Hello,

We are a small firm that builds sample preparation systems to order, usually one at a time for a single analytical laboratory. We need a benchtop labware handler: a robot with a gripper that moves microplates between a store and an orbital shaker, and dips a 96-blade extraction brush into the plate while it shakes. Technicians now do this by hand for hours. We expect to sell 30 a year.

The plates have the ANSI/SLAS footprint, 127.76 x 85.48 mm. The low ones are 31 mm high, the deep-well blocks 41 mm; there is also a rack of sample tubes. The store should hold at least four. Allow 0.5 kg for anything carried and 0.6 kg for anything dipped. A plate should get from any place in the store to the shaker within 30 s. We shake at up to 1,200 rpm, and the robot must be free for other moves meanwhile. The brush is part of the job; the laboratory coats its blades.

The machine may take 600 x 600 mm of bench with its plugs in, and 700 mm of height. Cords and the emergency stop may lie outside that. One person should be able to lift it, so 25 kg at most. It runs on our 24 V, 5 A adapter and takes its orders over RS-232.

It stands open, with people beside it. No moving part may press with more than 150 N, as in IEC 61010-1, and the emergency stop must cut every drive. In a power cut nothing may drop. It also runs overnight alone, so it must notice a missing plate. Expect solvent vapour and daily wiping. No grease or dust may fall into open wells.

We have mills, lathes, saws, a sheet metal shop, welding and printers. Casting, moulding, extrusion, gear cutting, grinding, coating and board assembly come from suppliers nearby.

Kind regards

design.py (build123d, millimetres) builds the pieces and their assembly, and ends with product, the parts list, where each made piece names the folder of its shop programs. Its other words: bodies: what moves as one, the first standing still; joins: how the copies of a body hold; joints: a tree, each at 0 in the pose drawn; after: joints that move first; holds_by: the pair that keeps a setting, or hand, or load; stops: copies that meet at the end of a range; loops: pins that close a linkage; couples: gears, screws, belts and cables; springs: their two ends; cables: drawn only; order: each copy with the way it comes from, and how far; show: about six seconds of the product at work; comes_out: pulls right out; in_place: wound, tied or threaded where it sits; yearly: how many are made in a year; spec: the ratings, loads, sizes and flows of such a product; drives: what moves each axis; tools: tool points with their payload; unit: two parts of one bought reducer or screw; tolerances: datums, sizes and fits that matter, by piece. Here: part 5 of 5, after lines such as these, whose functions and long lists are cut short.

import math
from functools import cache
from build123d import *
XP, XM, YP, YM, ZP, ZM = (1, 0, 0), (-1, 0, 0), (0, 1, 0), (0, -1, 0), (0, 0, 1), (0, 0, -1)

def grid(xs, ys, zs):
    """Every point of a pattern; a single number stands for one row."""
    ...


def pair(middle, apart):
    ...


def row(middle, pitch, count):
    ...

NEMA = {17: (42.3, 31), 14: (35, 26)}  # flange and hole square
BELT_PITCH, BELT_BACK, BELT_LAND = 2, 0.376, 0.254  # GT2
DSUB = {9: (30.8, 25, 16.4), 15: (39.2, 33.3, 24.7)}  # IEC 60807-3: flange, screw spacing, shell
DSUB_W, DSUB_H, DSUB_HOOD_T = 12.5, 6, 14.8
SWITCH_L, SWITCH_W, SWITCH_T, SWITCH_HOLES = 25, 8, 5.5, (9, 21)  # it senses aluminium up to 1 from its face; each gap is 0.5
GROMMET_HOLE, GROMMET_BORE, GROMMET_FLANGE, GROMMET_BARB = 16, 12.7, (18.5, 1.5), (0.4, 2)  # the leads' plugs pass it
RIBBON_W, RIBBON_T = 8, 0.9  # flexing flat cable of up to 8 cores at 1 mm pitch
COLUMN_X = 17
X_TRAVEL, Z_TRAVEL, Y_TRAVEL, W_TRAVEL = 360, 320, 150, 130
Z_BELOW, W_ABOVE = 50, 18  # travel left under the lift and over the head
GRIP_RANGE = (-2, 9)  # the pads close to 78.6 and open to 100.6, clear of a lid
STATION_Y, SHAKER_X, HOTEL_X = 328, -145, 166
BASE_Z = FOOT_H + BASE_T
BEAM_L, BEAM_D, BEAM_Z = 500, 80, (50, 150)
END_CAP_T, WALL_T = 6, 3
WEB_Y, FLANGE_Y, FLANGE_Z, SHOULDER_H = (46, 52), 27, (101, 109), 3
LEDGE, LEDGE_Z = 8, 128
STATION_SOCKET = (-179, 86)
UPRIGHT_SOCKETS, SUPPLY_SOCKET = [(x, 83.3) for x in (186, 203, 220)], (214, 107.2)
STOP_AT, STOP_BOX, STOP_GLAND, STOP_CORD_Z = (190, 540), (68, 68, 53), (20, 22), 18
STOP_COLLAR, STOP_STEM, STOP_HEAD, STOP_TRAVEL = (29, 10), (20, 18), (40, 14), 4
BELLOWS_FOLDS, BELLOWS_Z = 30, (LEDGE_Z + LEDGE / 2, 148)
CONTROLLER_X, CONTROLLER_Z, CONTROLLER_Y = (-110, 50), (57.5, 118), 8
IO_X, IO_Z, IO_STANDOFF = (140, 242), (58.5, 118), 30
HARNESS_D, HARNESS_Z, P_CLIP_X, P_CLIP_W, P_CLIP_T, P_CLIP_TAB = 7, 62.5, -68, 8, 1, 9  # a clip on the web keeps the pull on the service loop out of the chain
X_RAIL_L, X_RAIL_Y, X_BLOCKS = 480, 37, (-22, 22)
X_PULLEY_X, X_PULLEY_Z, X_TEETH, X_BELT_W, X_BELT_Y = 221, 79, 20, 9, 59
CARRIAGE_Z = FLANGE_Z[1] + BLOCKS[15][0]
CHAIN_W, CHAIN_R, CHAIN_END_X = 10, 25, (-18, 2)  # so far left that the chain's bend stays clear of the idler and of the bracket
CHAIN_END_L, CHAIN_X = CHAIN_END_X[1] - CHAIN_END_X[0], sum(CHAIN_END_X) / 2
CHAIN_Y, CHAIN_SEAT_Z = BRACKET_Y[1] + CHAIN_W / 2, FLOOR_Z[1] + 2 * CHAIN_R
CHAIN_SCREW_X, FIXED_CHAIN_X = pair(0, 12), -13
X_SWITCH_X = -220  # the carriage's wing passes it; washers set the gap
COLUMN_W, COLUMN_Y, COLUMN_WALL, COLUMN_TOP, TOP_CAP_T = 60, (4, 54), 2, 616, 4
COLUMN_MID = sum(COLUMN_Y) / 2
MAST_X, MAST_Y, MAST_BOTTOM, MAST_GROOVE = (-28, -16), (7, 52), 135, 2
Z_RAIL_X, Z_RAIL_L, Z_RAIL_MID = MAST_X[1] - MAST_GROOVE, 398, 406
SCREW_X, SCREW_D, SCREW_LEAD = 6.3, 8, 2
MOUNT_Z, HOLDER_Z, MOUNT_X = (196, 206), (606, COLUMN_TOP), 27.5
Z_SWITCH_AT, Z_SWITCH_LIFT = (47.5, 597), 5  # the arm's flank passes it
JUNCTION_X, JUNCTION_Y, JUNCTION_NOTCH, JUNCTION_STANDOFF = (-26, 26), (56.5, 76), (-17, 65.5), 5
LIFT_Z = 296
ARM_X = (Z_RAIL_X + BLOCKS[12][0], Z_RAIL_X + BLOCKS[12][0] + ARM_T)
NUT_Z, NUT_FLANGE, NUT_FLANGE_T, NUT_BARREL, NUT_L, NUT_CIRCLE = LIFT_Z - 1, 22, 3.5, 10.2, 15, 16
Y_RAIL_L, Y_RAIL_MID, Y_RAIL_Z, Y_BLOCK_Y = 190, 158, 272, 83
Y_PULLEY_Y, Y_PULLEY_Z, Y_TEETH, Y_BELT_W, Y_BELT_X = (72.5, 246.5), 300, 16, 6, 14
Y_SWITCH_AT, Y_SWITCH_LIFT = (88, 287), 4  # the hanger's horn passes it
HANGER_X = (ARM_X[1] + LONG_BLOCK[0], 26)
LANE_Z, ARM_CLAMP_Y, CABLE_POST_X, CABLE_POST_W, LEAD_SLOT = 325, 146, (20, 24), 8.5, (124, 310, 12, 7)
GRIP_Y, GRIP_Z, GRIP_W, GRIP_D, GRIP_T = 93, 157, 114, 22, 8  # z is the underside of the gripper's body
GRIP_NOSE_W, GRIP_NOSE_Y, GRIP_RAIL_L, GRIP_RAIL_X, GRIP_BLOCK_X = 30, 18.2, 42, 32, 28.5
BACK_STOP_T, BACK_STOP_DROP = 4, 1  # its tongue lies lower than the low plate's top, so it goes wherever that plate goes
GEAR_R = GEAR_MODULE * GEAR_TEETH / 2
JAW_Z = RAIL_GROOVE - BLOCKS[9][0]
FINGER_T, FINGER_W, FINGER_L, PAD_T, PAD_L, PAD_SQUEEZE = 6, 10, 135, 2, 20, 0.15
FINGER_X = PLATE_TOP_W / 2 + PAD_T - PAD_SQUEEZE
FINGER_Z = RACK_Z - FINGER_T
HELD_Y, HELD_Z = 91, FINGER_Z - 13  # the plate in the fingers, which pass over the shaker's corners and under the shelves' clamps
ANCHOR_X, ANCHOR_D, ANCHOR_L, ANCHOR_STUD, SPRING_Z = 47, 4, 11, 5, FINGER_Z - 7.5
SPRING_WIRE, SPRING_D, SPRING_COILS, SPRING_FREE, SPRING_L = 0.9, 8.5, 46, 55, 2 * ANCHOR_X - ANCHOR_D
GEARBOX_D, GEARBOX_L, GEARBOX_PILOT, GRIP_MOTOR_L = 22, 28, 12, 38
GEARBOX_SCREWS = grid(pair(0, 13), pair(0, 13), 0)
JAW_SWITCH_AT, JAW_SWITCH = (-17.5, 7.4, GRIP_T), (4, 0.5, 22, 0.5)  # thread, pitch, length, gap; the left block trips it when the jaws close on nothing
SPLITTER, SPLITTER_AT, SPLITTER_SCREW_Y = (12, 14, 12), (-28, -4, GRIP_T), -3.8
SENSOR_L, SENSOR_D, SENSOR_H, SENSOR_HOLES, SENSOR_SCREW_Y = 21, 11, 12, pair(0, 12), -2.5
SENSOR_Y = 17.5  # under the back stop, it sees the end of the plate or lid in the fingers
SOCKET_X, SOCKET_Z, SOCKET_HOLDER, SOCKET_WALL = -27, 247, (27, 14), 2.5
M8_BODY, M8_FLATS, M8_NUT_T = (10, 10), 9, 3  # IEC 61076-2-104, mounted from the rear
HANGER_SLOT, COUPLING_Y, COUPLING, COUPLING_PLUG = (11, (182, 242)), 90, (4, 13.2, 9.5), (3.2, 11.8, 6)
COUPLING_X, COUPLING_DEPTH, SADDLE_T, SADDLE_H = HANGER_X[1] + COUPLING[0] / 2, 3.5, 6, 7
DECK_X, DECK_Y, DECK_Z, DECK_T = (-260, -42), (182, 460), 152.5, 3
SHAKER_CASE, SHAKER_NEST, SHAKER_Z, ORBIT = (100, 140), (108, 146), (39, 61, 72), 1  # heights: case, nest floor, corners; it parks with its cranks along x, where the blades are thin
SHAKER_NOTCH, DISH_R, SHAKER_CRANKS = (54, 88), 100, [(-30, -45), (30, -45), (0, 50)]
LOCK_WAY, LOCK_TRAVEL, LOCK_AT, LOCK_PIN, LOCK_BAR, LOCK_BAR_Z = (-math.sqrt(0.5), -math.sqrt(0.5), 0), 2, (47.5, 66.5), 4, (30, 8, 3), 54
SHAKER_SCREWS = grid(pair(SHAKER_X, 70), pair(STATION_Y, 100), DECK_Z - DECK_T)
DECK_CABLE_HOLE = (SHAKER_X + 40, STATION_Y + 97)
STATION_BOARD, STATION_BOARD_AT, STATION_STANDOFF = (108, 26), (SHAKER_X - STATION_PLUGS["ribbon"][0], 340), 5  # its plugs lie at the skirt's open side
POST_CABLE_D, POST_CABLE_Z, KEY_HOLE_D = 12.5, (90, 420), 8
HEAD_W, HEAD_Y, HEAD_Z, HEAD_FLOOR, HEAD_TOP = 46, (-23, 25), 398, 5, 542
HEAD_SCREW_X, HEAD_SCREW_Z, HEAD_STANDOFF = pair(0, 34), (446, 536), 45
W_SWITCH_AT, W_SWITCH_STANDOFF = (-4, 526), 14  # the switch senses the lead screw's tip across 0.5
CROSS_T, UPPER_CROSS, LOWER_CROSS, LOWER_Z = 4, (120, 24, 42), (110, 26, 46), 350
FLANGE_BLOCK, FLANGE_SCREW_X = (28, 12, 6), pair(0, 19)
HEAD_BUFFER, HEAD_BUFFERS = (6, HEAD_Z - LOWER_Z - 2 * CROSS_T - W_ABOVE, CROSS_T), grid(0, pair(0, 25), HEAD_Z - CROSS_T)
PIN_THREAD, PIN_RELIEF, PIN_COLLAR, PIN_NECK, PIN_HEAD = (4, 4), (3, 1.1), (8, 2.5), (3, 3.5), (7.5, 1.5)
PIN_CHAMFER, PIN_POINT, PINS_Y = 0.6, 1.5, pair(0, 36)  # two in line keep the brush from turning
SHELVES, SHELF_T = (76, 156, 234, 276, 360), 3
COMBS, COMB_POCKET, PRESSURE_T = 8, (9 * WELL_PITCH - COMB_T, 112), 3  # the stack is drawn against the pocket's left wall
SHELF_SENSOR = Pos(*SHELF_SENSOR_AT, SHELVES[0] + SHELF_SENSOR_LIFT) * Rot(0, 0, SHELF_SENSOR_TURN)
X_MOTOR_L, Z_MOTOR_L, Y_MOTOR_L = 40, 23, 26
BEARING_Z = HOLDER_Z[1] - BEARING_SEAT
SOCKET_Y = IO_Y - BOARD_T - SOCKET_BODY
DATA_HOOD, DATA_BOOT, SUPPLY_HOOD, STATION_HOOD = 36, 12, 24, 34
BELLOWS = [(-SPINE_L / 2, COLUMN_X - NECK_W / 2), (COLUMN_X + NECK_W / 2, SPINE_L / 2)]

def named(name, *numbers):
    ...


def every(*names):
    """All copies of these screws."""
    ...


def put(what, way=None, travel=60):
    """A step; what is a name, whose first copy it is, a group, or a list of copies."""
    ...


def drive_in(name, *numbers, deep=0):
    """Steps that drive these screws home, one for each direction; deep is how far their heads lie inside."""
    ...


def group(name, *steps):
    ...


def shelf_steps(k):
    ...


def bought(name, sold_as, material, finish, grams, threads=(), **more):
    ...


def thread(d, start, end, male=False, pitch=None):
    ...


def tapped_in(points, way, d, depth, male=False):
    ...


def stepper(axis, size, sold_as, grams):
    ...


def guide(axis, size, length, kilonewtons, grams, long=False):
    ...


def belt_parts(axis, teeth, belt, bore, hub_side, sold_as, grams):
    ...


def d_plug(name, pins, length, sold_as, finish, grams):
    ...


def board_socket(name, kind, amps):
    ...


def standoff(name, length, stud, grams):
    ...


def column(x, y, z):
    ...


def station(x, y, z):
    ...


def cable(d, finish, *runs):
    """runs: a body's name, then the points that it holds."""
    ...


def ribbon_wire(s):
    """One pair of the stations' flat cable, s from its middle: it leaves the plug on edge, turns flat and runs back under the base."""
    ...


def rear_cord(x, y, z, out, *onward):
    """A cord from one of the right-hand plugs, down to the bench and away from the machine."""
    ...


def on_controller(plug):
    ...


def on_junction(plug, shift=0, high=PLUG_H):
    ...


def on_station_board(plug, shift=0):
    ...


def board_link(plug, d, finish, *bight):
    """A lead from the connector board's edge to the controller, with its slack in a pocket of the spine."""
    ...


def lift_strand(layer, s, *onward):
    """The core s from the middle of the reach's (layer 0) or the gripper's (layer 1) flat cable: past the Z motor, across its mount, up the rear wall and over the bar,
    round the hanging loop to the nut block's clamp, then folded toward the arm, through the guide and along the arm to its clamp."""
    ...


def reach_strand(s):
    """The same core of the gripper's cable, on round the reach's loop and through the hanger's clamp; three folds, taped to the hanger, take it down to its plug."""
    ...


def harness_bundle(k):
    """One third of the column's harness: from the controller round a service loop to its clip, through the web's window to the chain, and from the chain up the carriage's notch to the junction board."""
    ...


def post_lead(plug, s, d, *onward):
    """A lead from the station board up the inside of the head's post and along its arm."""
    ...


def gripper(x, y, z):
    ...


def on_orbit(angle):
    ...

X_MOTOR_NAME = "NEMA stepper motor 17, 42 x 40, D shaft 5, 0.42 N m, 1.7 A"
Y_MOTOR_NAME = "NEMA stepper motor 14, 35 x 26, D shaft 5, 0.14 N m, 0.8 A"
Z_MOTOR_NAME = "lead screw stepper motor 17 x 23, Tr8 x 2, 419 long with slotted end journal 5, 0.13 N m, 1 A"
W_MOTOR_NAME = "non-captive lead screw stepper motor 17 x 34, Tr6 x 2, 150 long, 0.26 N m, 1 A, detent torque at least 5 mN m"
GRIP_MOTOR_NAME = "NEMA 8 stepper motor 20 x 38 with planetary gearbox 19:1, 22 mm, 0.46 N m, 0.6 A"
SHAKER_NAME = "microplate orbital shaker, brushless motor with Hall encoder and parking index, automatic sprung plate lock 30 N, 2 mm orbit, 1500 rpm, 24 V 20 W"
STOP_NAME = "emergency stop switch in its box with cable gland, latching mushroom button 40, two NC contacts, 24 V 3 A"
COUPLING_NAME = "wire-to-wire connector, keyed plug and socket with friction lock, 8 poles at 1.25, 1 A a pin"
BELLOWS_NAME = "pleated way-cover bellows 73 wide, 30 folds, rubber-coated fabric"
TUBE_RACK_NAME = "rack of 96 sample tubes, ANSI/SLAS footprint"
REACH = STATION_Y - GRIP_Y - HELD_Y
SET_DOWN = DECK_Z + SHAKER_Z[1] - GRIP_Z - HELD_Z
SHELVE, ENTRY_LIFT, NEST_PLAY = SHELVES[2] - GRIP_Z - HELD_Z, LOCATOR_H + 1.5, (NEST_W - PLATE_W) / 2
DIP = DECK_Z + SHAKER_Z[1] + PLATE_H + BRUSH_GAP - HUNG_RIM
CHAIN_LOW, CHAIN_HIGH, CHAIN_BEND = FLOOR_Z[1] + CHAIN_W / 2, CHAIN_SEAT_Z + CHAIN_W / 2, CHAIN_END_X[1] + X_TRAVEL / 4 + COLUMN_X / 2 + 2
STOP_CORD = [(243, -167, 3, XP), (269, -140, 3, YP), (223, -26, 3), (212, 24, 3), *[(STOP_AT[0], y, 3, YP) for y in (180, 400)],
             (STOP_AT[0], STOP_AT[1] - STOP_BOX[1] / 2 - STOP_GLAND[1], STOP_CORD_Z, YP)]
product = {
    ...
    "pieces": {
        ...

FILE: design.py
        "Clinch standoff": {"bought": f"STANDOFF M3x{CONTROLLER_Y}"}, "Top bearing outer ring": {"bought": "BEARING 625"}, "Top bearing inner ring": {"bought": "BEARING 625"},
        **bought("Rubber foot", "rubber foot 25 x 20, screw hole M5, 14 kg", "rubber", "black rubber", 8.7),
        **bought("Rubber foot washer", "rubber foot 25 x 20, screw hole M5, 14 kg", "zinc steel", "zinc steel", 0.8),
        **bought("Left bellows", BELLOWS_NAME, "rubber", "black rubber", 35, flexible=True), **bought("Right bellows", BELLOWS_NAME, "rubber", "black rubber", 35, flexible=True),
        **guide("X", 15, X_RAIL_L, 4.61, (509, 59)), **guide("Z", 12, Z_RAIL_L, 2.84, (259, 34)), **guide("Y", 9, Y_RAIL_L, 2.55, (72, 26), long=True), **guide("Grip", 9, GRIP_RAIL_L, 1.86, (16, 16)),
        **stepper("X", 17, X_MOTOR_NAME, (60, 150)), **bought("X motor rotor", X_MOTOR_NAME, "steel", "ground steel", 70),
        **stepper("Y", 14, Y_MOTOR_NAME, (40, 55)), **bought("Y motor rotor", Y_MOTOR_NAME, "steel", "ground steel", 30),
        **stepper("Z", 17, Z_MOTOR_NAME, (55, 50)), **bought("Z lead screw", Z_MOTOR_NAME, "stainless steel 304", "rolled steel", 165, [thread(SCREW_D, (0, 0, 3), (0, 0, BEARING_Z - MOUNT_Z[0] - 2), True, SCREW_LEAD)]),
        **bought("Z nut", Z_MOTOR_NAME, "acetal", "black plastic", 2.3, [thread(SCREW_D, (0, 0, -NUT_FLANGE_T - 1.5), (0, 0, NUT_L - NUT_FLANGE_T - 1.5), False, SCREW_LEAD)]),
        **stepper("W", 17, W_MOTOR_NAME, (55, 120)), **bought("W motor rotor", W_MOTOR_NAME, "steel", "black plastic", 50),
        **bought("W lead screw", W_MOTOR_NAME, "stainless steel 303", "dark steel", 28, [thread(4, (0, 0, 0), (0, 0, 0.5 - FLANGE_BLOCK[2]), male=True)]),
        **bought("Grip motor", GRIP_MOTOR_NAME, "steel", "black paint", 145, tapped_in(GEARBOX_SCREWS, ZP, 2, 4)), **bought("Grip motor shaft", GRIP_MOTOR_NAME, "steel", "ground steel", 3),
        **belt_parts("X", X_TEETH, X_BELT_W, 5, 1, "timing belt GT2 round-tooth 2 mm pitch, 9 wide, endless, 924 long, 462 teeth", (6, 3, 2, 10)),
        **belt_parts("Y", Y_TEETH, Y_BELT_W, 3, -1, "timing belt GT2 round-tooth 2 mm pitch, 6 wide, endless, 380 long, 190 teeth", (3.5, 1.5, 0.9, 2.8)),
        **bought("X idler spacer", "spacer sleeve 8 x 5.2 x 6.5, steel", "steel", "zinc steel", 1.5), **bought("Y idler spacer", "spacer sleeve 6 x 3.2 x 8.5, steel", "steel", "zinc steel", 1.3),
        **bought("Shaker washer", "heavy plain washer DIN 7349, 4.3 x 12 x 1.6, A2", "stainless steel", "stainless steel", 1.2),
        **bought("Sensor spacer", "spacer sleeve 5 x 3.2 x 10, aluminium", "aluminium", "aluminium", 0.3),
        **bought("Z switch spacer", "spacer sleeve 5 x 3.2 x 5, aluminium", "aluminium", "aluminium", 0.16), **bought("Y switch spacer", "spacer sleeve 5 x 3.2 x 4, aluminium", "aluminium", "aluminium", 0.13),
        **bought("Energy chain end", f"micro energy chain 10 x 10, bend radius {CHAIN_R}, 264 long, with its two end brackets", "PA6", "black plastic", 1.2),
        **bought("Harness clip", f"cable clamp, P-clip for a {HARNESS_D} mm bundle, screw M3", "PA6", "black plastic", 0.4),
        **bought("Long buffer", "rubber buffer 6 x 14 with steel core and M3 stud", "rubber", "black rubber", 0.8, [thread(3, (0, 0, 0), (0, 0, -5), male=True)]),
        **bought("Short buffer", "rubber buffer 8 x 5 with M3 stud", "rubber", "black rubber", 0.5, [thread(3, (0, 0, 0), (0, 0, -5), male=True)]),
        **bought("Head buffer", "rubber buffer 6 x 22 with steel core and M3 stud", "rubber", "black rubber", 1.2, [thread(3, (0, 0, 0), (0, 0, -HEAD_BUFFER[2]), male=True)]),
        **bought("Board support", "self-adhesive nylon board support 8 x 5", "PA6", "white plastic", 0.3),
        **bought("Spring anchor", "anchor post for tension springs, 4 x 11, grooved, M3 stud", "stainless steel", "stainless steel", 1.3, [thread(3, (0, 0, 0), (0, 0, -ANCHOR_STUD), male=True)]),
        **bought("Jaw switch", "inductive proximity switch M4 x 0.5 x 22 with lock nut, 24 V NPN", "stainless steel", "stainless steel", 2, [thread(JAW_SWITCH[0], (0, 0, 0), (0, 0, -GRIP_T), True, JAW_SWITCH[1])]),
        **bought("Lead splitter", "moulded splitter of an M8 lead, 8 poles to three plugged branches", "TPU", "black plastic", 3),
        **bought("Home switch", "flat inductive home switch 25 x 8 x 5.5, 24 V NPN", "PBT", "#d8a418 plastic", 2),
        **bought("Plate sensor", "infrared reflex sensor 21 x 11 x 12, 24 V NPN", "PBT", "black plastic", 5),
        **standoff("Junction standoff", JUNCTION_STANDOFF, 6, 1.2), **standoff("Connector board standoff", IO_STANDOFF, 6, 6.4),
        **standoff("Head standoff", HEAD_STANDOFF, 0, 7.5), **standoff("Switch standoff", W_SWITCH_STANDOFF, 0, 2.3), **standoff("Station standoff", STATION_STANDOFF, 6, 1.2),
        **bought("Gripper socket", "M8 panel socket for rear mounting, with wires, 8 poles, 30 V 1.5 A", "brass", "nickel brass", 7, [thread(8, (0, 0, -1), (0, 0, M8_NUT_T + 6), True, 1)]),
        **bought("Gripper socket nut", "thin lock nut M8 x 1, 10 across flats", "brass", "nickel brass", 0.9, [thread(8, (0, 0, 0), (0, 0, M8_NUT_T), False, 1)]),
        **bought("Flat cable socket", COUPLING_NAME, "PA6", "white plastic", 0.5), **bought("Flat cable plug", COUPLING_NAME, "PA6", "white plastic", 0.3),
        **bought("Gripper plug nut", "M8 cable plug, 8 poles, 30 V 1.5 A", "brass", "nickel brass", 2.3, [thread(8, (0, 0, 0), (0, 0, 6), False, 1)]),
        **bought("Gripper plug", "M8 cable plug, 8 poles, 30 V 1.5 A", "TPU", "black plastic", 3),
        **board_socket("Board socket", "DE-9", 5), **board_socket("Stop socket", "DE-15, high density", 3),
        **bought("Station socket", "D-sub panel socket DA-15 with jack screws, 5 A a pin", "steel and PBT", "nickel steel", 12,
                 tapped_in(grid(pair(0, DSUB[15][1]), 0, DSUB_H), ZM, 3, DSUB_H - 1) + tapped_in(grid(pair(0, DSUB[15][1]), 0, 0), ZM, 3, WALL_T, male=True)),
        **d_plug("Data plug", 9, DATA_HOOD, "moulded D-sub plug DE-9 of a data cable", "#e6e4dc plastic", 18),
        **d_plug("Stop plug", 9, DATA_HOOD, "moulded D-sub plug DE-15, high density, on a cord of 4 cores", "#e0dcc4 plastic", 18),
        **d_plug("Supply plug", 9, SUPPLY_HOOD, "D-sub plug DE-9 of the 24 V 5 A power supply adapter", "black plastic", 14),
        **d_plug("Station plug", 15, STATION_HOOD, "D-sub plug DA-15 with hood for flat cable", "black plastic", 24),
        **bought("Grommet", f"snap-in grommet for a {GROMMET_HOLE} mm hole, bore {GROMMET_BORE}, 3 mm panel", "PA6", "black plastic", 0.6, flexible=True),
        **bought("Ribbon clamp", "self-adhesive flat cable clamp, 22 wide", "PA6", "grey plastic", 2.1),
        **bought("Post cap", "ribbed tube plug 50 x 25", "LDPE", "#e9ebeb plastic", 8),
        **bought("Slot nut", "T-slot nut for profile, slot 5, M4, drop-in with ball, steel", "mild steel", "zinc steel", 2.4, [thread(4, (0, 0, 0.8), (0, 0, -3.7))]),
        **bought("Shaker case", SHAKER_NAME, "aluminium", "#f0efec paint", 780, tapped_in([(x - SHAKER_X, y - STATION_Y, 0) for x, y, _ in SHAKER_SCREWS], ZP, 4, 8)),
        **bought("Shaker feet", SHAKER_NAME, "PA6", "black plastic", 5), **bought("Shaker stator", SHAKER_NAME, "laminated steel", "copper", 100),
        **bought("Shaker eccentric", SHAKER_NAME, "steel", "steel", 120), **bought("Shaker crank", SHAKER_NAME, "steel", "steel", 4),
        **bought("Shaker nest", SHAKER_NAME, "acetal", "black plastic", 325), **bought("Shaker nest face", SHAKER_NAME, "aluminium", "#f4f5f5 paint", 42),
        **bought("Shaker lock jaw", SHAKER_NAME, "acetal", "black plastic", 6),
        **bought("Stop switch", STOP_NAME, "polycarbonate", "#f0c419 plastic", 170), **bought("Stop button", STOP_NAME, "polycarbonate", "#c0281e plastic", 20),
        **bought("Deep-well block", "deep-well microplate, 96 x 2 ml, ANSI/SLAS", "PP", "#f1f1ec plastic", 95, prop=True),
        **bought("Low deep-well plate", "deep-well microplate, low form, 96 x 1.6 ml, ANSI/SLAS", "PP", "#f1f1ec plastic", 75, prop=True),
        **bought("Tube rack", TUBE_RACK_NAME, "PP", "#4a5c70 plastic", 48, prop=True), **bought("Tube rack frame", TUBE_RACK_NAME, "PP", "#e8eeee plastic", 28, prop=True),
        **bought("Tube rack tubes", TUBE_RACK_NAME, "PP", "#f2f6f5 plastic", 60, prop=True),
    },
    "bodies": {
        "frame": ["Base plate-1"],
        "x rotor": ["X motor rotor-1", "X pulley-1", "X pulley set screw, thread lock-1"],
        "x idler": ["X idler-1"],
        "column": ["X carriage-1", *named("X rail block", 1, 2), "Belt bracket-1", "X belt clamp-1", "Energy chain end-2", "Mast-1", "Z rail-1", "Motor mount-1", "Z motor-1", "Z motor stator-1", "Bearing holder-1",
                   "Top bearing outer ring-1", *named("Short buffer", 1, 2), "Home switch-2", *named("Z switch spacer", 1, 2), "Column cover-1", "Top cap-1", "Foot sleeve-1", *named("Junction standoff", 1, 2), "Junction board-1", "Junction hood-1",
                   "Cable bar-1", "Cable clamp-1", *every("Cable bar screw", "Bar clamp screw"),
                   *every("X belt clamp screw", "Wing screw", "Neck screw", "Bracket screw", "Moving chain screw", "Mast screw", "Mount screw", "Holder screw", "Z rail screw", "Z motor screw", "Z switch screw",
                          "Cover screw", "Sleeve screw", "Top cap screw", "Hood screw")],
        "z screw": ["Z lead screw-1", "Top bearing inner ring-1"],
        "arm": ["Reach arm-1", *named("Z rail block", 1, 2), "Nut block-1", "Z nut-1", "Y rail-1", "Y motor-1", "Y motor stator-1", "Y idler bearings-1", "Y idler spacer-1", "Y idler washer-1", "Y idler nut-1",
                "Y belt-1", *named("Long buffer", 3, 4), "Home switch-3", *named("Y switch spacer", 1, 2), *every("Nut screw", "Nut block screw", "Arm screw", "Y rail screw", "Y motor screw", "Y idler axle", "Y switch screw"),
                "Drip tray-1", "Arm cover-1", *named("Cable clamp", 2, 3), *named("Cable clamp screw", 1, 2, 3, 4), "Cable guide-1", *every("Tray screw", "Arm cover screw", "Cable guide screw")],
        "y rotor": ["Y motor rotor-1", "Y pulley-1", "Y pulley set screw, thread lock-1"],
        "y idler": ["Y idler-1"],
        "gripper": ["Hanger-1", "Y rail block-1", "Y belt clamp-1", "Socket holder-1", "Gripper socket-1", "Gripper plug nut-1", "Gripper plug-1", "Gripper body-1", *named("Stop pin", 1, 2), "Grip motor-1",
                    *named("Grip rail", 1, 2), "Plate sensor-1", *every("Hanger screw", "Y belt clamp screw", "Socket holder screw", "Gripper body screw", "Gearbox screw", "Grip rail screw", "Plate sensor screw", "Splitter screw"),
                    "Jaw switch-1", "Lead splitter-1", "Cable clamp-4", *named("Cable clamp screw", 5, 6), "Gripper socket nut-1", "Flat cable socket-1", "Flat cable plug-1", "Coupling saddle-1", "Back stop-1"],
        "pinion": ["Grip motor shaft-1", "Pinion-1", "Pinion set screw, thread lock-1"],
        "right finger": ["Finger-1", "Rack-1", "Grip rail block-1", *named("Finger pad", 1, 2), *named("Jaw dowel", 1, 2), "Spring anchor-1", *named("Finger screw", 1, 2, 3, 4)],
        "left finger": ["Finger-2", "Rack-2", "Grip rail block-2", "Finger pad-3", *named("Jaw dowel", 3, 4), "Spring anchor-2", *named("Finger screw", 5, 6, 7, 8)],
        "held plate": ["Low deep-well plate-1"],
        "head": ["Lower cross plate-1", *named("Guide rod", 1, 2), "Screw flange-1", "W lead screw-1", *named("Pick-up pin", 1, 2), *named("Rod stop washer", 1, 2), *every("Rod screw, thread lock", "Rod stop screw, thread lock", "Flange screw", "Flange set screw, thread lock")],
        "w rotor": ["W motor rotor-1"],
        "eccentric": ["Shaker eccentric-1"],
        "nest": ["Shaker nest-1", "Shaker nest face-1"],
        "lock jaw": ["Shaker lock jaw-1"],
        "stop button": ["Stop button-1"],
        **{f"crank {k}": [f"Shaker crank-{k}"] for k in (1, 2, 3)},
    },

    "joins": [
        *[[f"Clinch standoff-{k}", "Rear panel-1", "press"] for k in (1, 2, 3, 4)], *[[f"Stop pin-{k}", "Gripper body-1", "press"] for k in (1, 2)],
        *[[f"Guide bush-{k}", "Upper cross plate-1", "press"] for k in (1, 2)], *[[f"Jaw dowel-{k}", f"Finger-{(k + 1) // 2}", "press"] for k in (1, 2, 3, 4)],
        ["Post cap-1", "Head post-1", "press"],
        ["Top bearing inner ring-1", "Z lead screw-1", "glue"],  # retaining compound; the outer ring floats
        ["Ribbon clamp-1", "Base plate-1", "glue"], ["Board support-1", "Rear panel-1", "glue"],
        *[[f"Finger pad-{k}", f"Finger-{(k + 1) // 2}", "glue"] for k in (1, 2, 3)], *[[socket, "Connector board-1", "solder"] for socket in (*named("Board socket", 1, 2, 3), "Stop socket-1")],
        ["Grommet-1", "Head post-1", "snap"], ["Grommet-2", "Head post-1", "snap"], ["Grommet-3", "Deck-1", "snap"],
        ["Left bellows-1", "End cap-1", "glue"], ["Right bellows-1", "End cap-2", "glue"],  # hook-and-loop tape, which peels off, holds each to its end cap and to the carriage
        *[[f"Deep-well block-{k}", f"Shelf-{shelf}", "rests"] for k, shelf in ((1, 1), (2, 2), (3, 4))],
        ["Lid-1", "Deep-well block-1", "rests"], ["Lid-2", "Deep-well block-2", "rests"], ["Brush holder-1", "Deep-well block-3", "rests"], ["Tube rack frame-1", "Rack adapter-1", "rests"],
    ],
    "joints": [
        # the lift rises before the column travels, so that the plate clears the platform
        {"name": "travel", "type": "slide", "on": "frame", "moves": "column", "at": column(0, X_RAIL_Y, CARRIAGE_Z), "axis": XP, "range": [-X_TRAVEL / 2 - COLUMN_X, X_TRAVEL / 2 - COLUMN_X], "after": {"lift": 60}},
        {"name": "x motor", "type": "hinge", "on": "frame", "moves": "x rotor", "at": [-X_PULLEY_X, WEB_Y[0], X_PULLEY_Z], "axis": YP},
        {"name": "x idler", "type": "hinge", "on": "frame", "moves": "x idler", "at": [X_PULLEY_X, X_BELT_Y, X_PULLEY_Z], "axis": YP},
        {"name": "lift", "type": "slide", "on": "column", "moves": "arm", "at": column(ARM_X[0], COLUMN_MID, LIFT_Z), "axis": ZP, "range": [-Z_BELOW, Z_TRAVEL - Z_BELOW]},
        {"name": "z motor", "type": "hinge", "on": "column", "moves": "z screw", "at": column(SCREW_X, COLUMN_MID, MOUNT_Z[0]), "axis": ZP},
        {"name": "reach", "type": "slide", "on": "arm", "moves": "gripper", "at": column(HANGER_X[0], Y_BLOCK_Y, Y_RAIL_Z), "axis": YP, "range": [0, Y_TRAVEL]},
        {"name": "y motor", "type": "hinge", "on": "arm", "moves": "y rotor", "at": column(ARM_X[0], Y_PULLEY_Y[0], Y_PULLEY_Z), "axis": XP},
        {"name": "y idler", "type": "hinge", "on": "arm", "moves": "y idler", "at": column(Y_BELT_X, Y_PULLEY_Y[1], Y_PULLEY_Z), "axis": XP},
        {"name": "grip", "type": "slide", "on": "gripper", "moves": "right finger", "at": gripper(GRIP_BLOCK_X, 0, JAW_Z), "axis": XP, "range": list(GRIP_RANGE)},
        {"name": "pinion", "type": "hinge", "on": "gripper", "moves": "pinion", "at": column(0, GRIP_Y, GRIP_Z), "axis": ZP},
        {"name": "left finger", "type": "slide", "on": "gripper", "moves": "left finger", "at": gripper(-GRIP_BLOCK_X, 0, JAW_Z), "axis": XM, "range": list(GRIP_RANGE)},
        # no axis of the machine: the plate is the workpiece, held by the pads' friction, and stays in a nest while the opened fingers draw back
        {"name": "hand over", "type": "slide", "on": "gripper", "moves": "held plate", "at": column(0, GRIP_Y + HELD_Y, GRIP_Z + FINGER_Z), "axis": YP, "range": [0, REACH + ORBIT], "comes_out": True, "holds_by": ["Finger pad-1", "Low deep-well plate-1"]},
        {"name": "dip", "type": "slide", "on": "frame", "moves": "head", "at": station(0, 0, HEAD_Z), "axis": ZP, "range": [W_ABOVE - W_TRAVEL, W_ABOVE]},
        {"name": "w motor", "type": "hinge", "on": "frame", "moves": "w rotor", "at": station(0, 0, HEAD_Z + HEAD_FLOOR), "axis": ZP},
        {"name": "shake", "type": "hinge", "on": "frame", "moves": "eccentric", "at": station(ORBIT, 0, DECK_Z + SHAKER_Z[0]), "axis": ZP},
        {"name": "nest", "type": "hinge", "on": "eccentric", "moves": "nest", "at": station(0, 0, DECK_Z + SHAKER_Z[0]), "axis": ZP},
        *[{"name": f"crank {k + 1}", "type": "hinge", "on": "frame", "moves": f"crank {k + 1}", "at": station(x + ORBIT, y, DECK_Z + SHAKER_Z[0]), "axis": ZP} for k, (x, y) in enumerate(SHAKER_CRANKS)],
        # 30 N along the diagonal are 21 N each way; a filled block of 0.3 kg asks 7.4 N at 1500 rpm
        {"name": "plate lock", "type": "slide", "on": "nest", "moves": "lock jaw", "at": station(*LOCK_AT, DECK_Z + LOCK_BAR_Z + LOCK_BAR[2] / 2), "axis": LOCK_WAY, "range": [0, LOCK_TRAVEL], "holds_by": ["Shaker lock jaw-1", "Shaker nest-1"]},
        {"name": "stop", "type": "slide", "on": "frame", "moves": "stop button", "at": [*STOP_AT, STOP_BOX[2]], "axis": ZM, "range": [0, STOP_TRAVEL], "holds_by": ["Stop button-1", "Stop switch-1"]},
    ],
    "loops": [{"between": ["nest", f"crank {k + 1}"], "at": station(x, y, DECK_Z + SHAKER_Z[0]), "axis": ZP} for k, (x, y) in enumerate(SHAKER_CRANKS)],
    "couples": [
        {"follows": "x motor", "drive": "travel", "ratio": 360 / (X_TEETH * BELT_PITCH), "between": ["X pulley-1", "X belt clamp-1"], "belt": "X belt-1"},
        {"follows": "x idler", "drive": "x motor", "between": ["X idler-1", "X pulley-1"], "belt": "X belt-1"},
        {"follows": "z motor", "drive": "lift", "ratio": -360 / SCREW_LEAD, "between": ["Z lead screw-1", "Z nut-1"], "unit": True},
        {"follows": "y motor", "drive": "reach", "ratio": 360 / (Y_TEETH * BELT_PITCH), "between": ["Y pulley-1", "Y belt clamp-1"], "belt": "Y belt-1"},
        {"follows": "y idler", "drive": "y motor", "between": ["Y idler-1", "Y pulley-1"], "belt": "Y belt-1"},
        {"follows": "pinion", "drive": "grip", "ratio": -math.degrees(1 / GEAR_R), "between": ["Pinion-1", "Rack-1"]},
        {"follows": "left finger", "drive": "pinion", "ratio": -math.radians(GEAR_R), "between": ["Rack-2", "Pinion-1"]},
        {"follows": "w motor", "drive": "dip", "ratio": -360 / SCREW_LEAD, "between": ["W motor rotor-1", "W lead screw-1"], "unit": True},
    ],
    "stops": [
        {"joint": "travel", "at": -X_TRAVEL / 2 - COLUMN_X, "between": ["X carriage-1", "Long buffer-1"]}, {"joint": "travel", "at": X_TRAVEL / 2 - COLUMN_X, "between": ["X carriage-1", "Long buffer-2"]},
        {"joint": "lift", "at": -Z_BELOW, "between": ["Reach arm-1", "Short buffer-1"]}, {"joint": "lift", "at": Z_TRAVEL - Z_BELOW, "between": ["Reach arm-1", "Short buffer-2"]},
        {"joint": "reach", "at": 0, "between": ["Hanger-1", "Long buffer-3"]}, {"joint": "reach", "at": Y_TRAVEL, "between": ["Hanger-1", "Long buffer-4"]},
        *[{"joint": "grip", "at": end, "between": ["Grip rail block-2", f"Stop pin-{k + 1}"]} for k, end in enumerate(GRIP_RANGE)],
        {"joint": "dip", "at": W_ABOVE - W_TRAVEL, "between": ["Rod stop washer-1", "Guide bush-1"]}, {"joint": "dip", "at": W_ABOVE, "between": ["Lower cross plate-1", "Head buffer-1"]},
        *[{"joint": "plate lock", "at": end, "between": ["Shaker lock jaw-1", "Shaker nest-1"]} for end in (0, LOCK_TRAVEL)], {"joint": "stop", "at": STOP_TRAVEL, "between": ["Stop button-1", "Stop switch-1"]},
    ],
    "springs": [
        {"copy": "Grip spring-1", "from": ["left finger", gripper(-SPRING_L / 2, 0, SPRING_Z)], "to": ["right finger", gripper(SPRING_L / 2, 0, SPRING_Z)]},
        # the bellows only fold and unfold between end caps and carriage, and push with next to no force
        {"copy": "Left bellows-1", "from": ["frame", [BELLOWS[0][0], BEAM_D / 2, sum(BELLOWS_Z) / 2]], "to": ["column", [BELLOWS[0][1], BEAM_D / 2, sum(BELLOWS_Z) / 2]]},
        {"copy": "Right bellows-1", "from": ["frame", [BELLOWS[1][1], BEAM_D / 2, sum(BELLOWS_Z) / 2]], "to": ["column", [BELLOWS[1][0], BEAM_D / 2, sum(BELLOWS_Z) / 2]]},
    ],
    "drives": [
        {"joint": "travel", "by": ["X motor-1", "X motor rotor-1"], "rated": 30, "peak": 38, "speed": 200},
        # the short motor gives 0.078 N m at 0.6 A and stalls at 115 N on a slick screw; with the arm's 13 N that is under the 150 N of IEC 61010-1
        {"joint": "lift", "by": ["Z motor-1", "Z lead screw-1"], "rated": 80, "peak": 115, "speed": 30},
        {"joint": "reach", "by": ["Y motor-1", "Y motor rotor-1"], "rated": 10, "peak": 22, "speed": 200},
        {"joint": "grip", "by": ["Grip motor-1", "Grip motor shaft-1"], "rated": 40, "peak": 76, "speed": 20},
        {"joint": "dip", "by": ["W motor-1", "W motor rotor-1"], "rated": 27, "peak": 80, "speed": 20},
        {"joint": "shake", "by": ["Shaker stator-1", "Shaker eccentric-1"], "rated": 0.05, "peak": 0.12, "speed": 9000},
    ],
    "tools": [{"on": "Finger-1", "at": column(FINGER_X, GRIP_Y + HELD_Y, GRIP_Z + FINGER_Z + FINGER_T / 2), "payload_kg": 0.5},
              {"on": "Pick-up pin-1", "at": station(0, PINS_Y[0], LOWER_Z - PIN_COLLAR[1]), "payload_kg": 0.6}],
    # Supply: 24 V 5 A from an outside adapter, through the black plug, a 5 A fuse and a reverse-polarity switch on the connector board, to the controller.
    # Motor rail: 24 V 3.3 A behind the controller's relay and a soft-start transistor in series; either cuts all drives, and the controller reads the rail behind each.
    # Stop button: 24 V behind a 100 mA fuse, by its cord and the outer plug, whose 15 pins no serial lead fits. One contact feeds the relay, the other the transistor; the controller reads both.
    # Logic rail: 5 V 0.2 A from the controller's converter. Switches and sensors run on 24 V, 10 mA each. The five drivers bear 1.5 A without a heat sink; air enters through the beam's floor and leaves through its front wall.
    # X motor (1.2 A): driver A4, motor lead. X home switch: input 1, switch lead.
    # Z (0.6 A), Y (0.8 A) and grip (0.6 A) motors: drivers A1, A2 and A3; Z and Y home switches, plate sensor and jaw switch: inputs 2, 3, 4 and 8. All pass the energy chain to the junction board;
    #   those of the arm go on by a flat cable of 7 cores, those of the gripper by one of 8 cores with a plug at each end, the black M8 lead and its splitter.
    # Resistors on the controller board cap the Z motor at 0.6 A and the W motor at 0.2 A, whatever the program asks.
    # W motor (0.2 A): driver A5. W home switch and shelf sensor: inputs 5 and 6. Shaker (0.8 A, 1.9 A as it starts): motor rail through a slow 1.5 A fuse and two 1 A cores each way, run output, speed set-point,
    #   index on input 7; it works its plate lock itself. All by the stations' flat cable and the plugs of the station board.
    "cables": [
        rear_cord(SUPPLY_SOCKET[0], SOCKET_Y - DSUB_H - SUPPLY_HOOD, SUPPLY_SOCKET[1], 18),
        *[rear_cord(x, SOCKET_Y - DSUB_H - DATA_HOOD - DATA_BOOT, z, *way) for (x, z), way in zip(UPRIGHT_SOCKETS[1:], ([-10], [-8, *STOP_CORD]))],
        *[ribbon_wire(s) for s in row(0, 3, 7)],
        # in the beam: supply, link, X motor, X home switch, stations, column; each is long enough to be plugged with the rear panel 100 off the beam
        board_link("supply", 3, "red rubber", (126, 20, 86, ZM), (100, 21, 60, XM), (78, 37, 77, ZP), (60, 41, 95, XM), (43, 41, 80, ZM), (42, 29, 68.5, YM)),
        board_link("link", 3, "#b8bcc0 plastic", (128, 10, 88), (110, 10, 98, XM), (92, 11, 80, ZM), (72, 22, 60, (-1, 0.8, 0)), (54, 38, 79, (-0.3, 0, 1)), (46, 31, 97)),
        cable(2.5, "black rubber", "frame", (*on_controller("x motor"), YP), (-66, 32, 76), (-86, 34, 88, XM), (-112, 24, 91), (-132, 21, 93, XM), (-156, 38, 90), (-166, 40, 74, ZM), (-168, 25, 61, (-0.4, -1, 0)), (-181, 14, 67),
              (-X_PULLEY_X + NEMA[17][0] / 2 + 5, 10, X_PULLEY_Z, XM)),
        cable(2, "black rubber", "frame", (*on_controller("x home"), YP), (-87, 29, 60, XM), (-128, 23, 59.5, XM), (-152, 14, 64), (-154, 9, 86), (-148, 13, 106, ZP), (-170, 14, 120), (X_SWITCH_X + SWITCH_L, 14, LEDGE_Z - 1, XM)),
        cable(4, "#b8bcc0 plastic", "frame", (*on_controller("stations"), YP), (-107, 29, 68, XM), (-130, 23, 74), (-165, 22, STATION_SOCKET[1], XM), (STATION_SOCKET[0], 9, STATION_SOCKET[1], YM)),
        *[run for k in range(3) for run in harness_bundle(k)],
        cable(9, "black plastic", "frame", (FIXED_CHAIN_X + CHAIN_END_L / 2, CHAIN_Y, CHAIN_LOW, XP), (CHAIN_BEND, CHAIN_Y, CHAIN_LOW, XP), (CHAIN_BEND + CHAIN_R, CHAIN_Y, CHAIN_LOW + CHAIN_R, ZP), (CHAIN_BEND, CHAIN_Y, CHAIN_HIGH, XM),
              "column", (*column(CHAIN_END_X[1], CHAIN_Y, CHAIN_HIGH), XM)),
        # in the column: Z motor, Z home switch, then the flat cables to the Y home switch, the Y motor and the gripper
        cable(2.4, "black rubber", "column", (*on_junction("z motor"), ZP), column(2.5, 58.5, 177.5), (*column(SCREW_X, COLUMN_MID + NEMA[17][0] / 2, MOUNT_Z[0] - Z_MOTOR_L + 4), YM)),
        cable(1.8, "black rubber", "column", (*on_junction("z home"), ZP), column(-11.5, 57, 174.5), column(-12.8, 51.5, 178), (*column(-14.6, 50.7, 188), ZP), (*column(-14.6, 50.7, 540), ZP),
              (*column(MAST_X[1] + Z_SWITCH_LIFT + SWITCH_T / 2, Z_SWITCH_AT[0], Z_SWITCH_AT[1] - SWITCH_L), ZP)),
        lift_strand(0, 3, (*column(2, 159, 312), ZM), column(3, 140, 292), (*column(ARM_X[1] + Y_SWITCH_LIFT + SWITCH_T / 2, Y_SWITCH_AT[0] + SWITCH_L, Y_SWITCH_AT[1]), YM)),
        lift_strand(0, -3, (*column(2, 156, 312), ZM), (*column(3, 146, 303), YM), column(5, 131, 308), (*column(sum(ARM_X) / 2, *LEAD_SLOT[:2]), XM), column(-20, 114, Y_PULLEY_Z + 3),
                    (*column(ARM_X[0] - Y_MOTOR_L + 4, Y_PULLEY_Y[0] + NEMA[14][0] / 2 + 5, Y_PULLEY_Z), YM)),
        *[reach_strand(s) for s in pair(0, RIBBON_W - 1)],
        # on the gripper: the M8 socket's wires, the black M8 lead to its splitter, and the branches to motor, jaw switch and plate sensor
        cable(2.6, "#b8bcc0 plastic", "gripper", (*column(COUPLING_X, COUPLING_Y, SOCKET_Z - COUPLING[2] / 2), ZM), (*column(COUPLING_X - 8.5, GRIP_Y - 1, SOCKET_Z - 13), XM),
              (*column(SOCKET_X + SOCKET_WALL + M8_BODY[1], COUPLING_Y, SOCKET_Z), XM)),
        cable(4, "black rubber", "gripper", (*column(SOCKET_X - 37, COUPLING_Y, SOCKET_Z), XM), (*column(-80, COUPLING_Y, 226), ZM), column(-62, COUPLING_Y, 193), (*gripper(SPLITTER_AT[0] - SPLITTER[0] / 2, -1, 16), (1, 0, -0.4))),
        cable(2.4, "black rubber", "gripper", (*gripper(-30, -1, GRIP_T + SPLITTER[2]), ZP), (*gripper(-27, 0, 60), ZP), (*gripper(-15, 0, GRIP_T + GEARBOX_L + GRIP_MOTOR_L - 4), XP)),
        cable(2, "black rubber", "gripper", (*gripper(-26, -2, GRIP_T + SPLITTER[2]), ZP), gripper(-22, 3, 31), (*gripper(*JAW_SWITCH_AT[:2], JAW_SWITCH[2] - JAW_SWITCH[3]), ZM)),
        cable(2, "black rubber", "gripper", (*gripper(-27, SPLITTER_AT[1] + SPLITTER[1] / 2, 13), YP), (*gripper(-25, 16, 4), ZM), (*gripper(-SENSOR_L / 2, SENSOR_Y, -BACK_STOP_T - SENSOR_H / 2), XP)),
        # at the stations: W motor, W home switch, shaker (with a drip loop beside the board), shelf sensor
        post_lead("w motor", -1.6, 3, (*station(-1.6, NEMA[17][0] / 2, POST_CABLE_Z[1]), YM)),
        post_lead("w home", 1.6, 1.8, (*station(3, 22.3, 428), ZP), (*station(3, 22.3, 445), ZP), station(15, 12, 505), (*station(W_SWITCH_AT[0] + SWITCH_L - 3, 6.3, W_SWITCH_AT[1] - SWITCH_W / 2), ZP)),
        cable(4, "black rubber", "frame", (*on_station_board("shaker"), ZP), (*station(57, 46, 56), YP), (*station(52, 80, BASE_Z + 8), (-0.4, 1, 0)), (*DECK_CABLE_HOLE, 55, ZP), (*DECK_CABLE_HOLE, 120, ZP), (*DECK_CABLE_HOLE, DECK_Z + 2, ZP), (*station(38, SHAKER_CASE[1] / 2, DECK_Z + 20), YM)),
        cable(2.5, "black rubber", "frame", (*on_station_board("shelf"), ZP), (-60, 375, 50), (-30, 415, BASE_Z + 3, (1, 0.4, 0)), (70, 443, BASE_Z + 3, XP), (122, 445, 40), (136, 439, 78),
              (*(SHELF_SENSOR * Pos(-SENSOR_L / 2, 0, SENSOR_H / 2)).position, (-1, -1, 0))),
    ],
    "order": [
        # the bare base lies on a frame, open from below, until all screws that come from there are in; then it gets its feet
        put("Base plate"),
        group("spine", put("Beam spine"), put("Beam floor", ZM, 20), *drive_in("Web screw")),
        put("Beam plinth", ZP), put("@spine", ZP), *drive_in("Spine screw"), *drive_in("Floor screw"),
        put("Post foot", ZP), *drive_in("Post foot screw"), put(named("Station standoff", 1, 2, 3, 4), ZP, 10), put("Station board", ZP, 20), *drive_in("Station board screw"),
        group("post", put("Head post"), put(named("Grommet", 1), YM, 10), put("Post brace", YM, 20), *drive_in("Post screw", 5, 6, deep=22)), put("@post", YP), *drive_in("Post screw", 1, 2, 3, 4, deep=22),
        group("skirt", put("Skirt"), put(named("Leg", 1, 2, 3, 4), ZP, 130), *drive_in("Skirt screw")), put("@skirt", ZP, 430), put(named("Leg", 5, 6), ZP, 130), *drive_in("Leg screw, thread lock"),
        group("hotel", put(named("Hotel post", 1, 2, 3)), *[step for k in range(len(SHELVES)) for step in shelf_steps(k)], put("Hotel top", ZP), *drive_in("Hotel top screw")),
        put("@hotel", ZP), *drive_in("Hotel post screw"),
        put(named("Rubber foot", *range(1, 7)) + named("Rubber foot washer", *range(1, 7)), ZM, 30), put(named("Foot screw washer", *range(1, 7)), ZM, 20), *drive_in("Foot screw", deep=14), put("Ribbon clamp", ZM, 10),
        put("X rail", ZP), *drive_in("X rail screw"), put(named("X rail block", 1), XP, 300), put(named("X rail block", 2), XP, 300),
        put(["X motor-1", "X motor stator-1", "X motor rotor-1"], YM), *drive_in("X motor screw"), put("X pulley", YP, 30), *drive_in("X pulley set screw, thread lock"),
        put("Idler slide", YM), *drive_in("Idler slide screw"), put("X idler spacer", YP, 30), put(["X idler-1", "X idler bearings-1"], YP, 30), *drive_in("X idler axle, thread lock"),
        put("Energy chain end", ZP, 80), *drive_in("Fixed chain screw"), put("Harness clip", YM), *drive_in("Harness clip screw"),
        {"put": ["X belt-1"], "in_place": "wound"}, put("X belt clamp", YP, 30), put("Belt bracket", ZP), *drive_in("X belt clamp screw"),
        put(named("Energy chain end", 2), ZP, 30), *drive_in("Moving chain screw"),
        put("X carriage", ZP), *drive_in("Wing screw"), *drive_in("Neck screw"), *drive_in("Bracket screw"),
        put(named("Connector board standoff", 1, 2, 3, 4), YM, 20),
        group("connector board", put("Connector board"), put([*named("Board socket", 1, 2, 3), "Stop socket-1"], YM, 20), *drive_in("Socket screw")), put("@connector board", YM), *drive_in("Connector board screw"),
        group("left end", put("End cap"), put("Long buffer", XP, 20)), put("@left end", XM), *drive_in("End cap screw", 1, 2, 3),
        group("rear ledge", put("Ledge"), put(named("Switch washer", 3, 4), YP, 10), put("Home switch", YP, 20), *drive_in("X switch screw")), put("@rear ledge", YM), put(named("Ledge", 2), XP, 500), *drive_in("End cap screw", 4, 5),
        group("right end", put(named("End cap", 2)), put(named("Long buffer", 2), XM, 20)), put("@right end", XP), *drive_in("End cap screw", 6, 7, 8, 9, 10),
        put("Front wall", YP, 30), *drive_in("Front wall screw"),
        group("lift drive", put(["Z motor-1", "Z motor stator-1", "Z lead screw-1"]), put("Motor mount", ZP, 430), *drive_in("Z motor screw"), put("Short buffer", ZP, 10),
              put("Z nut", ZP, 330), put("Nut block", ZP, 330), *drive_in("Nut screw")),
        group("top bearing", put("Bearing holder"), put(["Top bearing outer ring-1", "Top bearing inner ring-1"], ZP, 10), put(named("Short buffer", 2), ZM, 10)),
        group("column", put("Mast"), put("Z rail", XP), *drive_in("Z rail screw"), put(named("Z rail block", 2), ZM, 200), put(named("Z rail block", 1), ZM, 200),
              put(named("Z switch spacer", 1, 2), XP, 10), put(named("Home switch", 2), XP), *drive_in("Z switch screw"), put("Reach arm", XP), *drive_in("Arm screw"),
              put("@lift drive", XP), *drive_in("Mount screw"), *drive_in("Nut block screw"), put("@top bearing", ZP, 30), *drive_in("Holder screw"),
              group("cable bar", put("Cable bar"), put("Cable clamp", ZP, 10), *drive_in("Bar clamp screw")), put("@cable bar", YM, 20), *drive_in("Cable bar screw"),
              put(named("Cable clamp", 2), YP, 10), put(named("Cable clamp", 3), XP, 10), *drive_in("Cable clamp screw", 1, 2, 3, 4), put("Cable guide", XP, 30), *drive_in("Cable guide screw"),
              put("Y rail", XP), *drive_in("Y rail screw"), put("Y rail block", YP, 200), put(["Y motor-1", "Y motor stator-1", "Y motor rotor-1"], XM), *drive_in("Y motor screw"),
              put(named("Y switch spacer", 1, 2), XP, 10), put(named("Home switch", 3), XP), *drive_in("Y switch screw"), put(named("Long buffer", 3, 4), XP, 20), put("Y pulley", XP, 30), *drive_in("Y pulley set screw, thread lock"),
              put("Y idler spacer", XP, 30), put(["Y idler-1", "Y idler bearings-1"], XP, 30), *drive_in("Y idler axle"), put("Y idler washer", XM, 15), put("Y idler nut", XM, 15),
              {"put": ["Y belt-1"], "in_place": "wound"}),
        put("@column", ZP), *drive_in("Mast screw"),
        *[group(f"jaw {k}", put(named("Finger", k)), put(named("Jaw dowel", 2 * k - 1, 2 * k), ZP, 10), put(named("Rack", k), ZP, 10), put(named("Spring anchor", k), ZM, 10), put(named("Finger pad", *pads), way, 10))
          for k, pads, way in ((1, (1, 2), XM), (2, (3,), XP))],
        group("gripper", put("Gripper body"), put(["Grip motor-1", "Grip motor shaft-1"], ZP, 30), *drive_in("Gearbox screw"), put("Hanger", ZP, 20), *drive_in("Gripper body screw"),
              put("Pinion", ZM, 20), *drive_in("Pinion set screw, thread lock"), put(named("Grip rail", 1, 2), ZM, 20), *drive_in("Grip rail screw"),
              put(named("Grip rail block", 1), XP, 50), put(named("Grip rail block", 2), XM, 50), put(named("Stop pin", 1, 2), ZM, 20), put("@jaw 1", ZM, 20), put("@jaw 2", ZM, 20), *drive_in("Finger screw"),
              put("Grip spring", ZM, 10), put("Back stop", YP, 20), put("Plate sensor", ZM, 20), *drive_in("Plate sensor screw"), put("Jaw switch", ZP, 15), put("Lead splitter", ZP, 10), *drive_in("Splitter screw"),
              group("socket", put("Socket holder"), put("Gripper socket", XP, 50), put("Gripper socket nut", XM, 15)), put("@socket", XM, 20),
              put("Flat cable socket", XP, 10), put("Coupling saddle", XP, 10), *drive_in("Socket holder screw"), put(["Gripper plug nut-1", "Gripper plug-1"], XM, 20)),
        put("@gripper", XP), *drive_in("Hanger screw"), put("Y belt clamp", XP, 20), *drive_in("Y belt clamp screw"), put(named("Cable clamp", 4), XP, 10), *drive_in("Cable clamp screw", 5, 6), put("Flat cable plug", ZP, 6),
        put("Drip tray", YP, 200), *drive_in("Tray screw"), put("Arm cover", ZP, 80), *drive_in("Arm cover screw"),
        put("Column cover", ZP, 480), *drive_in("Cover screw"), put("Top cap", ZP), *drive_in("Top cap screw"), put("Foot sleeve", YM), *drive_in("Sleeve screw"),
        put(named("Junction standoff", 1, 2), ZP, 10), put("Junction board", ZP, 20), put("Junction hood", ZP, 30), *drive_in("Hood screw"),
        group("rear panel", put("Rear panel"), put(named("Clinch standoff", 1, 2, 3, 4), YM, 15), put("Board support", YP, 10), put("Controller board", YP, 20), *drive_in("Controller screw"), put("Station socket", YM, 20)),
        put("@rear panel", YM), *drive_in("Rear panel screw"), put(["Left bellows-1", "Right bellows-1"], ZP, 30),
        group("deck", put("Deck"), put(named("Grommet", 3), ZP, 10), put(["Shaker case-1", "Shaker feet-1", "Shaker stator-1", "Shaker eccentric-1", *named("Shaker crank", 1, 2, 3), "Shaker nest-1", "Shaker nest face-1", "Shaker lock jaw-1"], ZP),
              put(named("Shaker washer", 1, 2, 3, 4), ZM, 10), *drive_in("Shaker screw, thread lock")),
        put("@deck", ZP, 300), *drive_in("Deck screw, thread lock"), *drive_in("Brace screw, thread lock"),
        group("upper cross plate", put("Upper cross plate"), put(named("Guide bush", 1, 2), ZP, 30), put(named("Bush clip", 1, 2), YM, 15), put(named("Head buffer", 1, 2), ZM, 10)),
        group("lower cross plate", put("Lower cross plate"), put(named("Guide rod", 1, 2), ZP, 20), *drive_in("Rod screw, thread lock"), put(named("Pick-up pin", 1, 2), ZM, 10)),
        group("head", put("Head arm"), put("Head housing", YM), *drive_in("Housing screw"), put(["W motor-1", "W motor stator-1", "W motor rotor-1", "W lead screw-1"], ZP, 200),
              put("@upper cross plate", ZM), *drive_in("W motor screw"), put("Screw flange", ZM, 10), *drive_in("Flange set screw, thread lock"), put("@lower cross plate", ZM, 150), *drive_in("Flange screw"),
              put(named("Rod stop washer", 1, 2), ZP, 10), *drive_in("Rod stop screw, thread lock"),
              put(named("Switch standoff", 1, 2), ZP, 30), *drive_in("Head standoff screw", 5, 6), put(named("Switch washer", 1, 2), ZP, 30), put(named("Home switch", 4), ZP, 30), *drive_in("W switch screw"),
              put(named("Head standoff", 1, 2, 3, 4), YM, 50), *drive_in("Head standoff screw", 1, 2, 3, 4),
              put("Head cover", YM), *drive_in("Head cover screw")),
        put(named("Grommet", 2), YM, 10), put("@head", YM), *drive_in("Head arm screw", deep=22), put("Post cap", ZP, 20),
        put("Brush screen", YP, 200), *drive_in("Screen screw, thread lock"),
        group("brush", put("Brush holder"), put(named("Comb spacer", *range(1, COMBS + 1)), ZM, 20), put(named("Comb", *range(1, COMBS + 1)), ZM, 20), put("Pressure plate", ZM, 20), *drive_in("Tie screw, thread lock", deep=12)),
        *[step for k, cover in ((1, ["Lid-1"]), (2, ["Lid-2"]), (3, "@brush")) for step in (
            group(f"block {k}", put(named("Deep-well block", k)), put(cover, ZP, 50)), {"put": [f"@block {k}"], "path": [[0, 0, 10], [0, -150, 0], [0, 0, 560]]})],
        {"put": ["Tube rack-1", "Tube rack frame-1", "Tube rack tubes-1"], "path": [[0, 0, 10], [0, -150, 0], [0, 0, 260]]}, put("Low deep-well plate", YP, 140),
        put(["Data plug-1", "Data plug screws-1"], YM, 30), put(["Stop plug-1", "Stop plug screws-1"], YM, 30), put(["Supply plug-1", "Supply plug screws-1"], YM, 30), put(["Station plug-1", "Station plug screws-1"], YM, 30),
        put(["Stop switch-1", "Stop button-1"], ZP),
    ],
    "show": [
        {"move": {"lift": SET_DOWN + 16}, "seconds": 0.5},
        {"move": {"travel": SHAKER_X - COLUMN_X}, "seconds": 0.6},
        {"move": {"reach": REACH}, "seconds": 0.5},
        {"move": {"lift": SET_DOWN}, "seconds": 0.2},
        {"move": {"grip": 5}, "seconds": 0.2},
        {"move": {"reach": 0, "hand over": REACH}, "seconds": 0.4},
        {"move": {"plate lock": 2 * math.sqrt(2) * NEST_PLAY, **on_orbit(0)}, "seconds": 0.1},
        {"move": {"dip": DIP}, "seconds": 0.5},
        *[{"move": on_orbit(angle), "seconds": 0.03, "steady": True} for angle in range(30, 721, 30)],
        {"move": {"dip": 0, "plate lock": 0}, "seconds": 0.4},
        {"move": {"reach": REACH - NEST_PLAY, "hand over": 0}, "seconds": 0.4},
        {"move": {"grip": 0}, "seconds": 0.2},
        {"move": {"lift": SHELVE + ENTRY_LIFT}, "seconds": 0.2},
        {"move": {"reach": 0}, "seconds": 0.4},
        {"move": {"travel": HOTEL_X - COLUMN_X}, "seconds": 0.8},
        {"move": {"reach": REACH}, "seconds": 0.5},
        {"move": {"lift": SHELVE}, "seconds": 0.2},
        {"move": {"grip": 5}, "seconds": 0.2},
        {"move": {"reach": 0, "hand over": REACH}, "seconds": 0.4},
    ],
    "tolerances": {"together": [["Rack", "Finger"]]},  # each jaw's dowel holes are reamed through both; the rack's are then opened to a slip fit
    "spec": {"grams": 18500, "volts": 24, "watts": 85, "size": [None, None, COLUMN_TOP + TOP_CAP_T]},
}
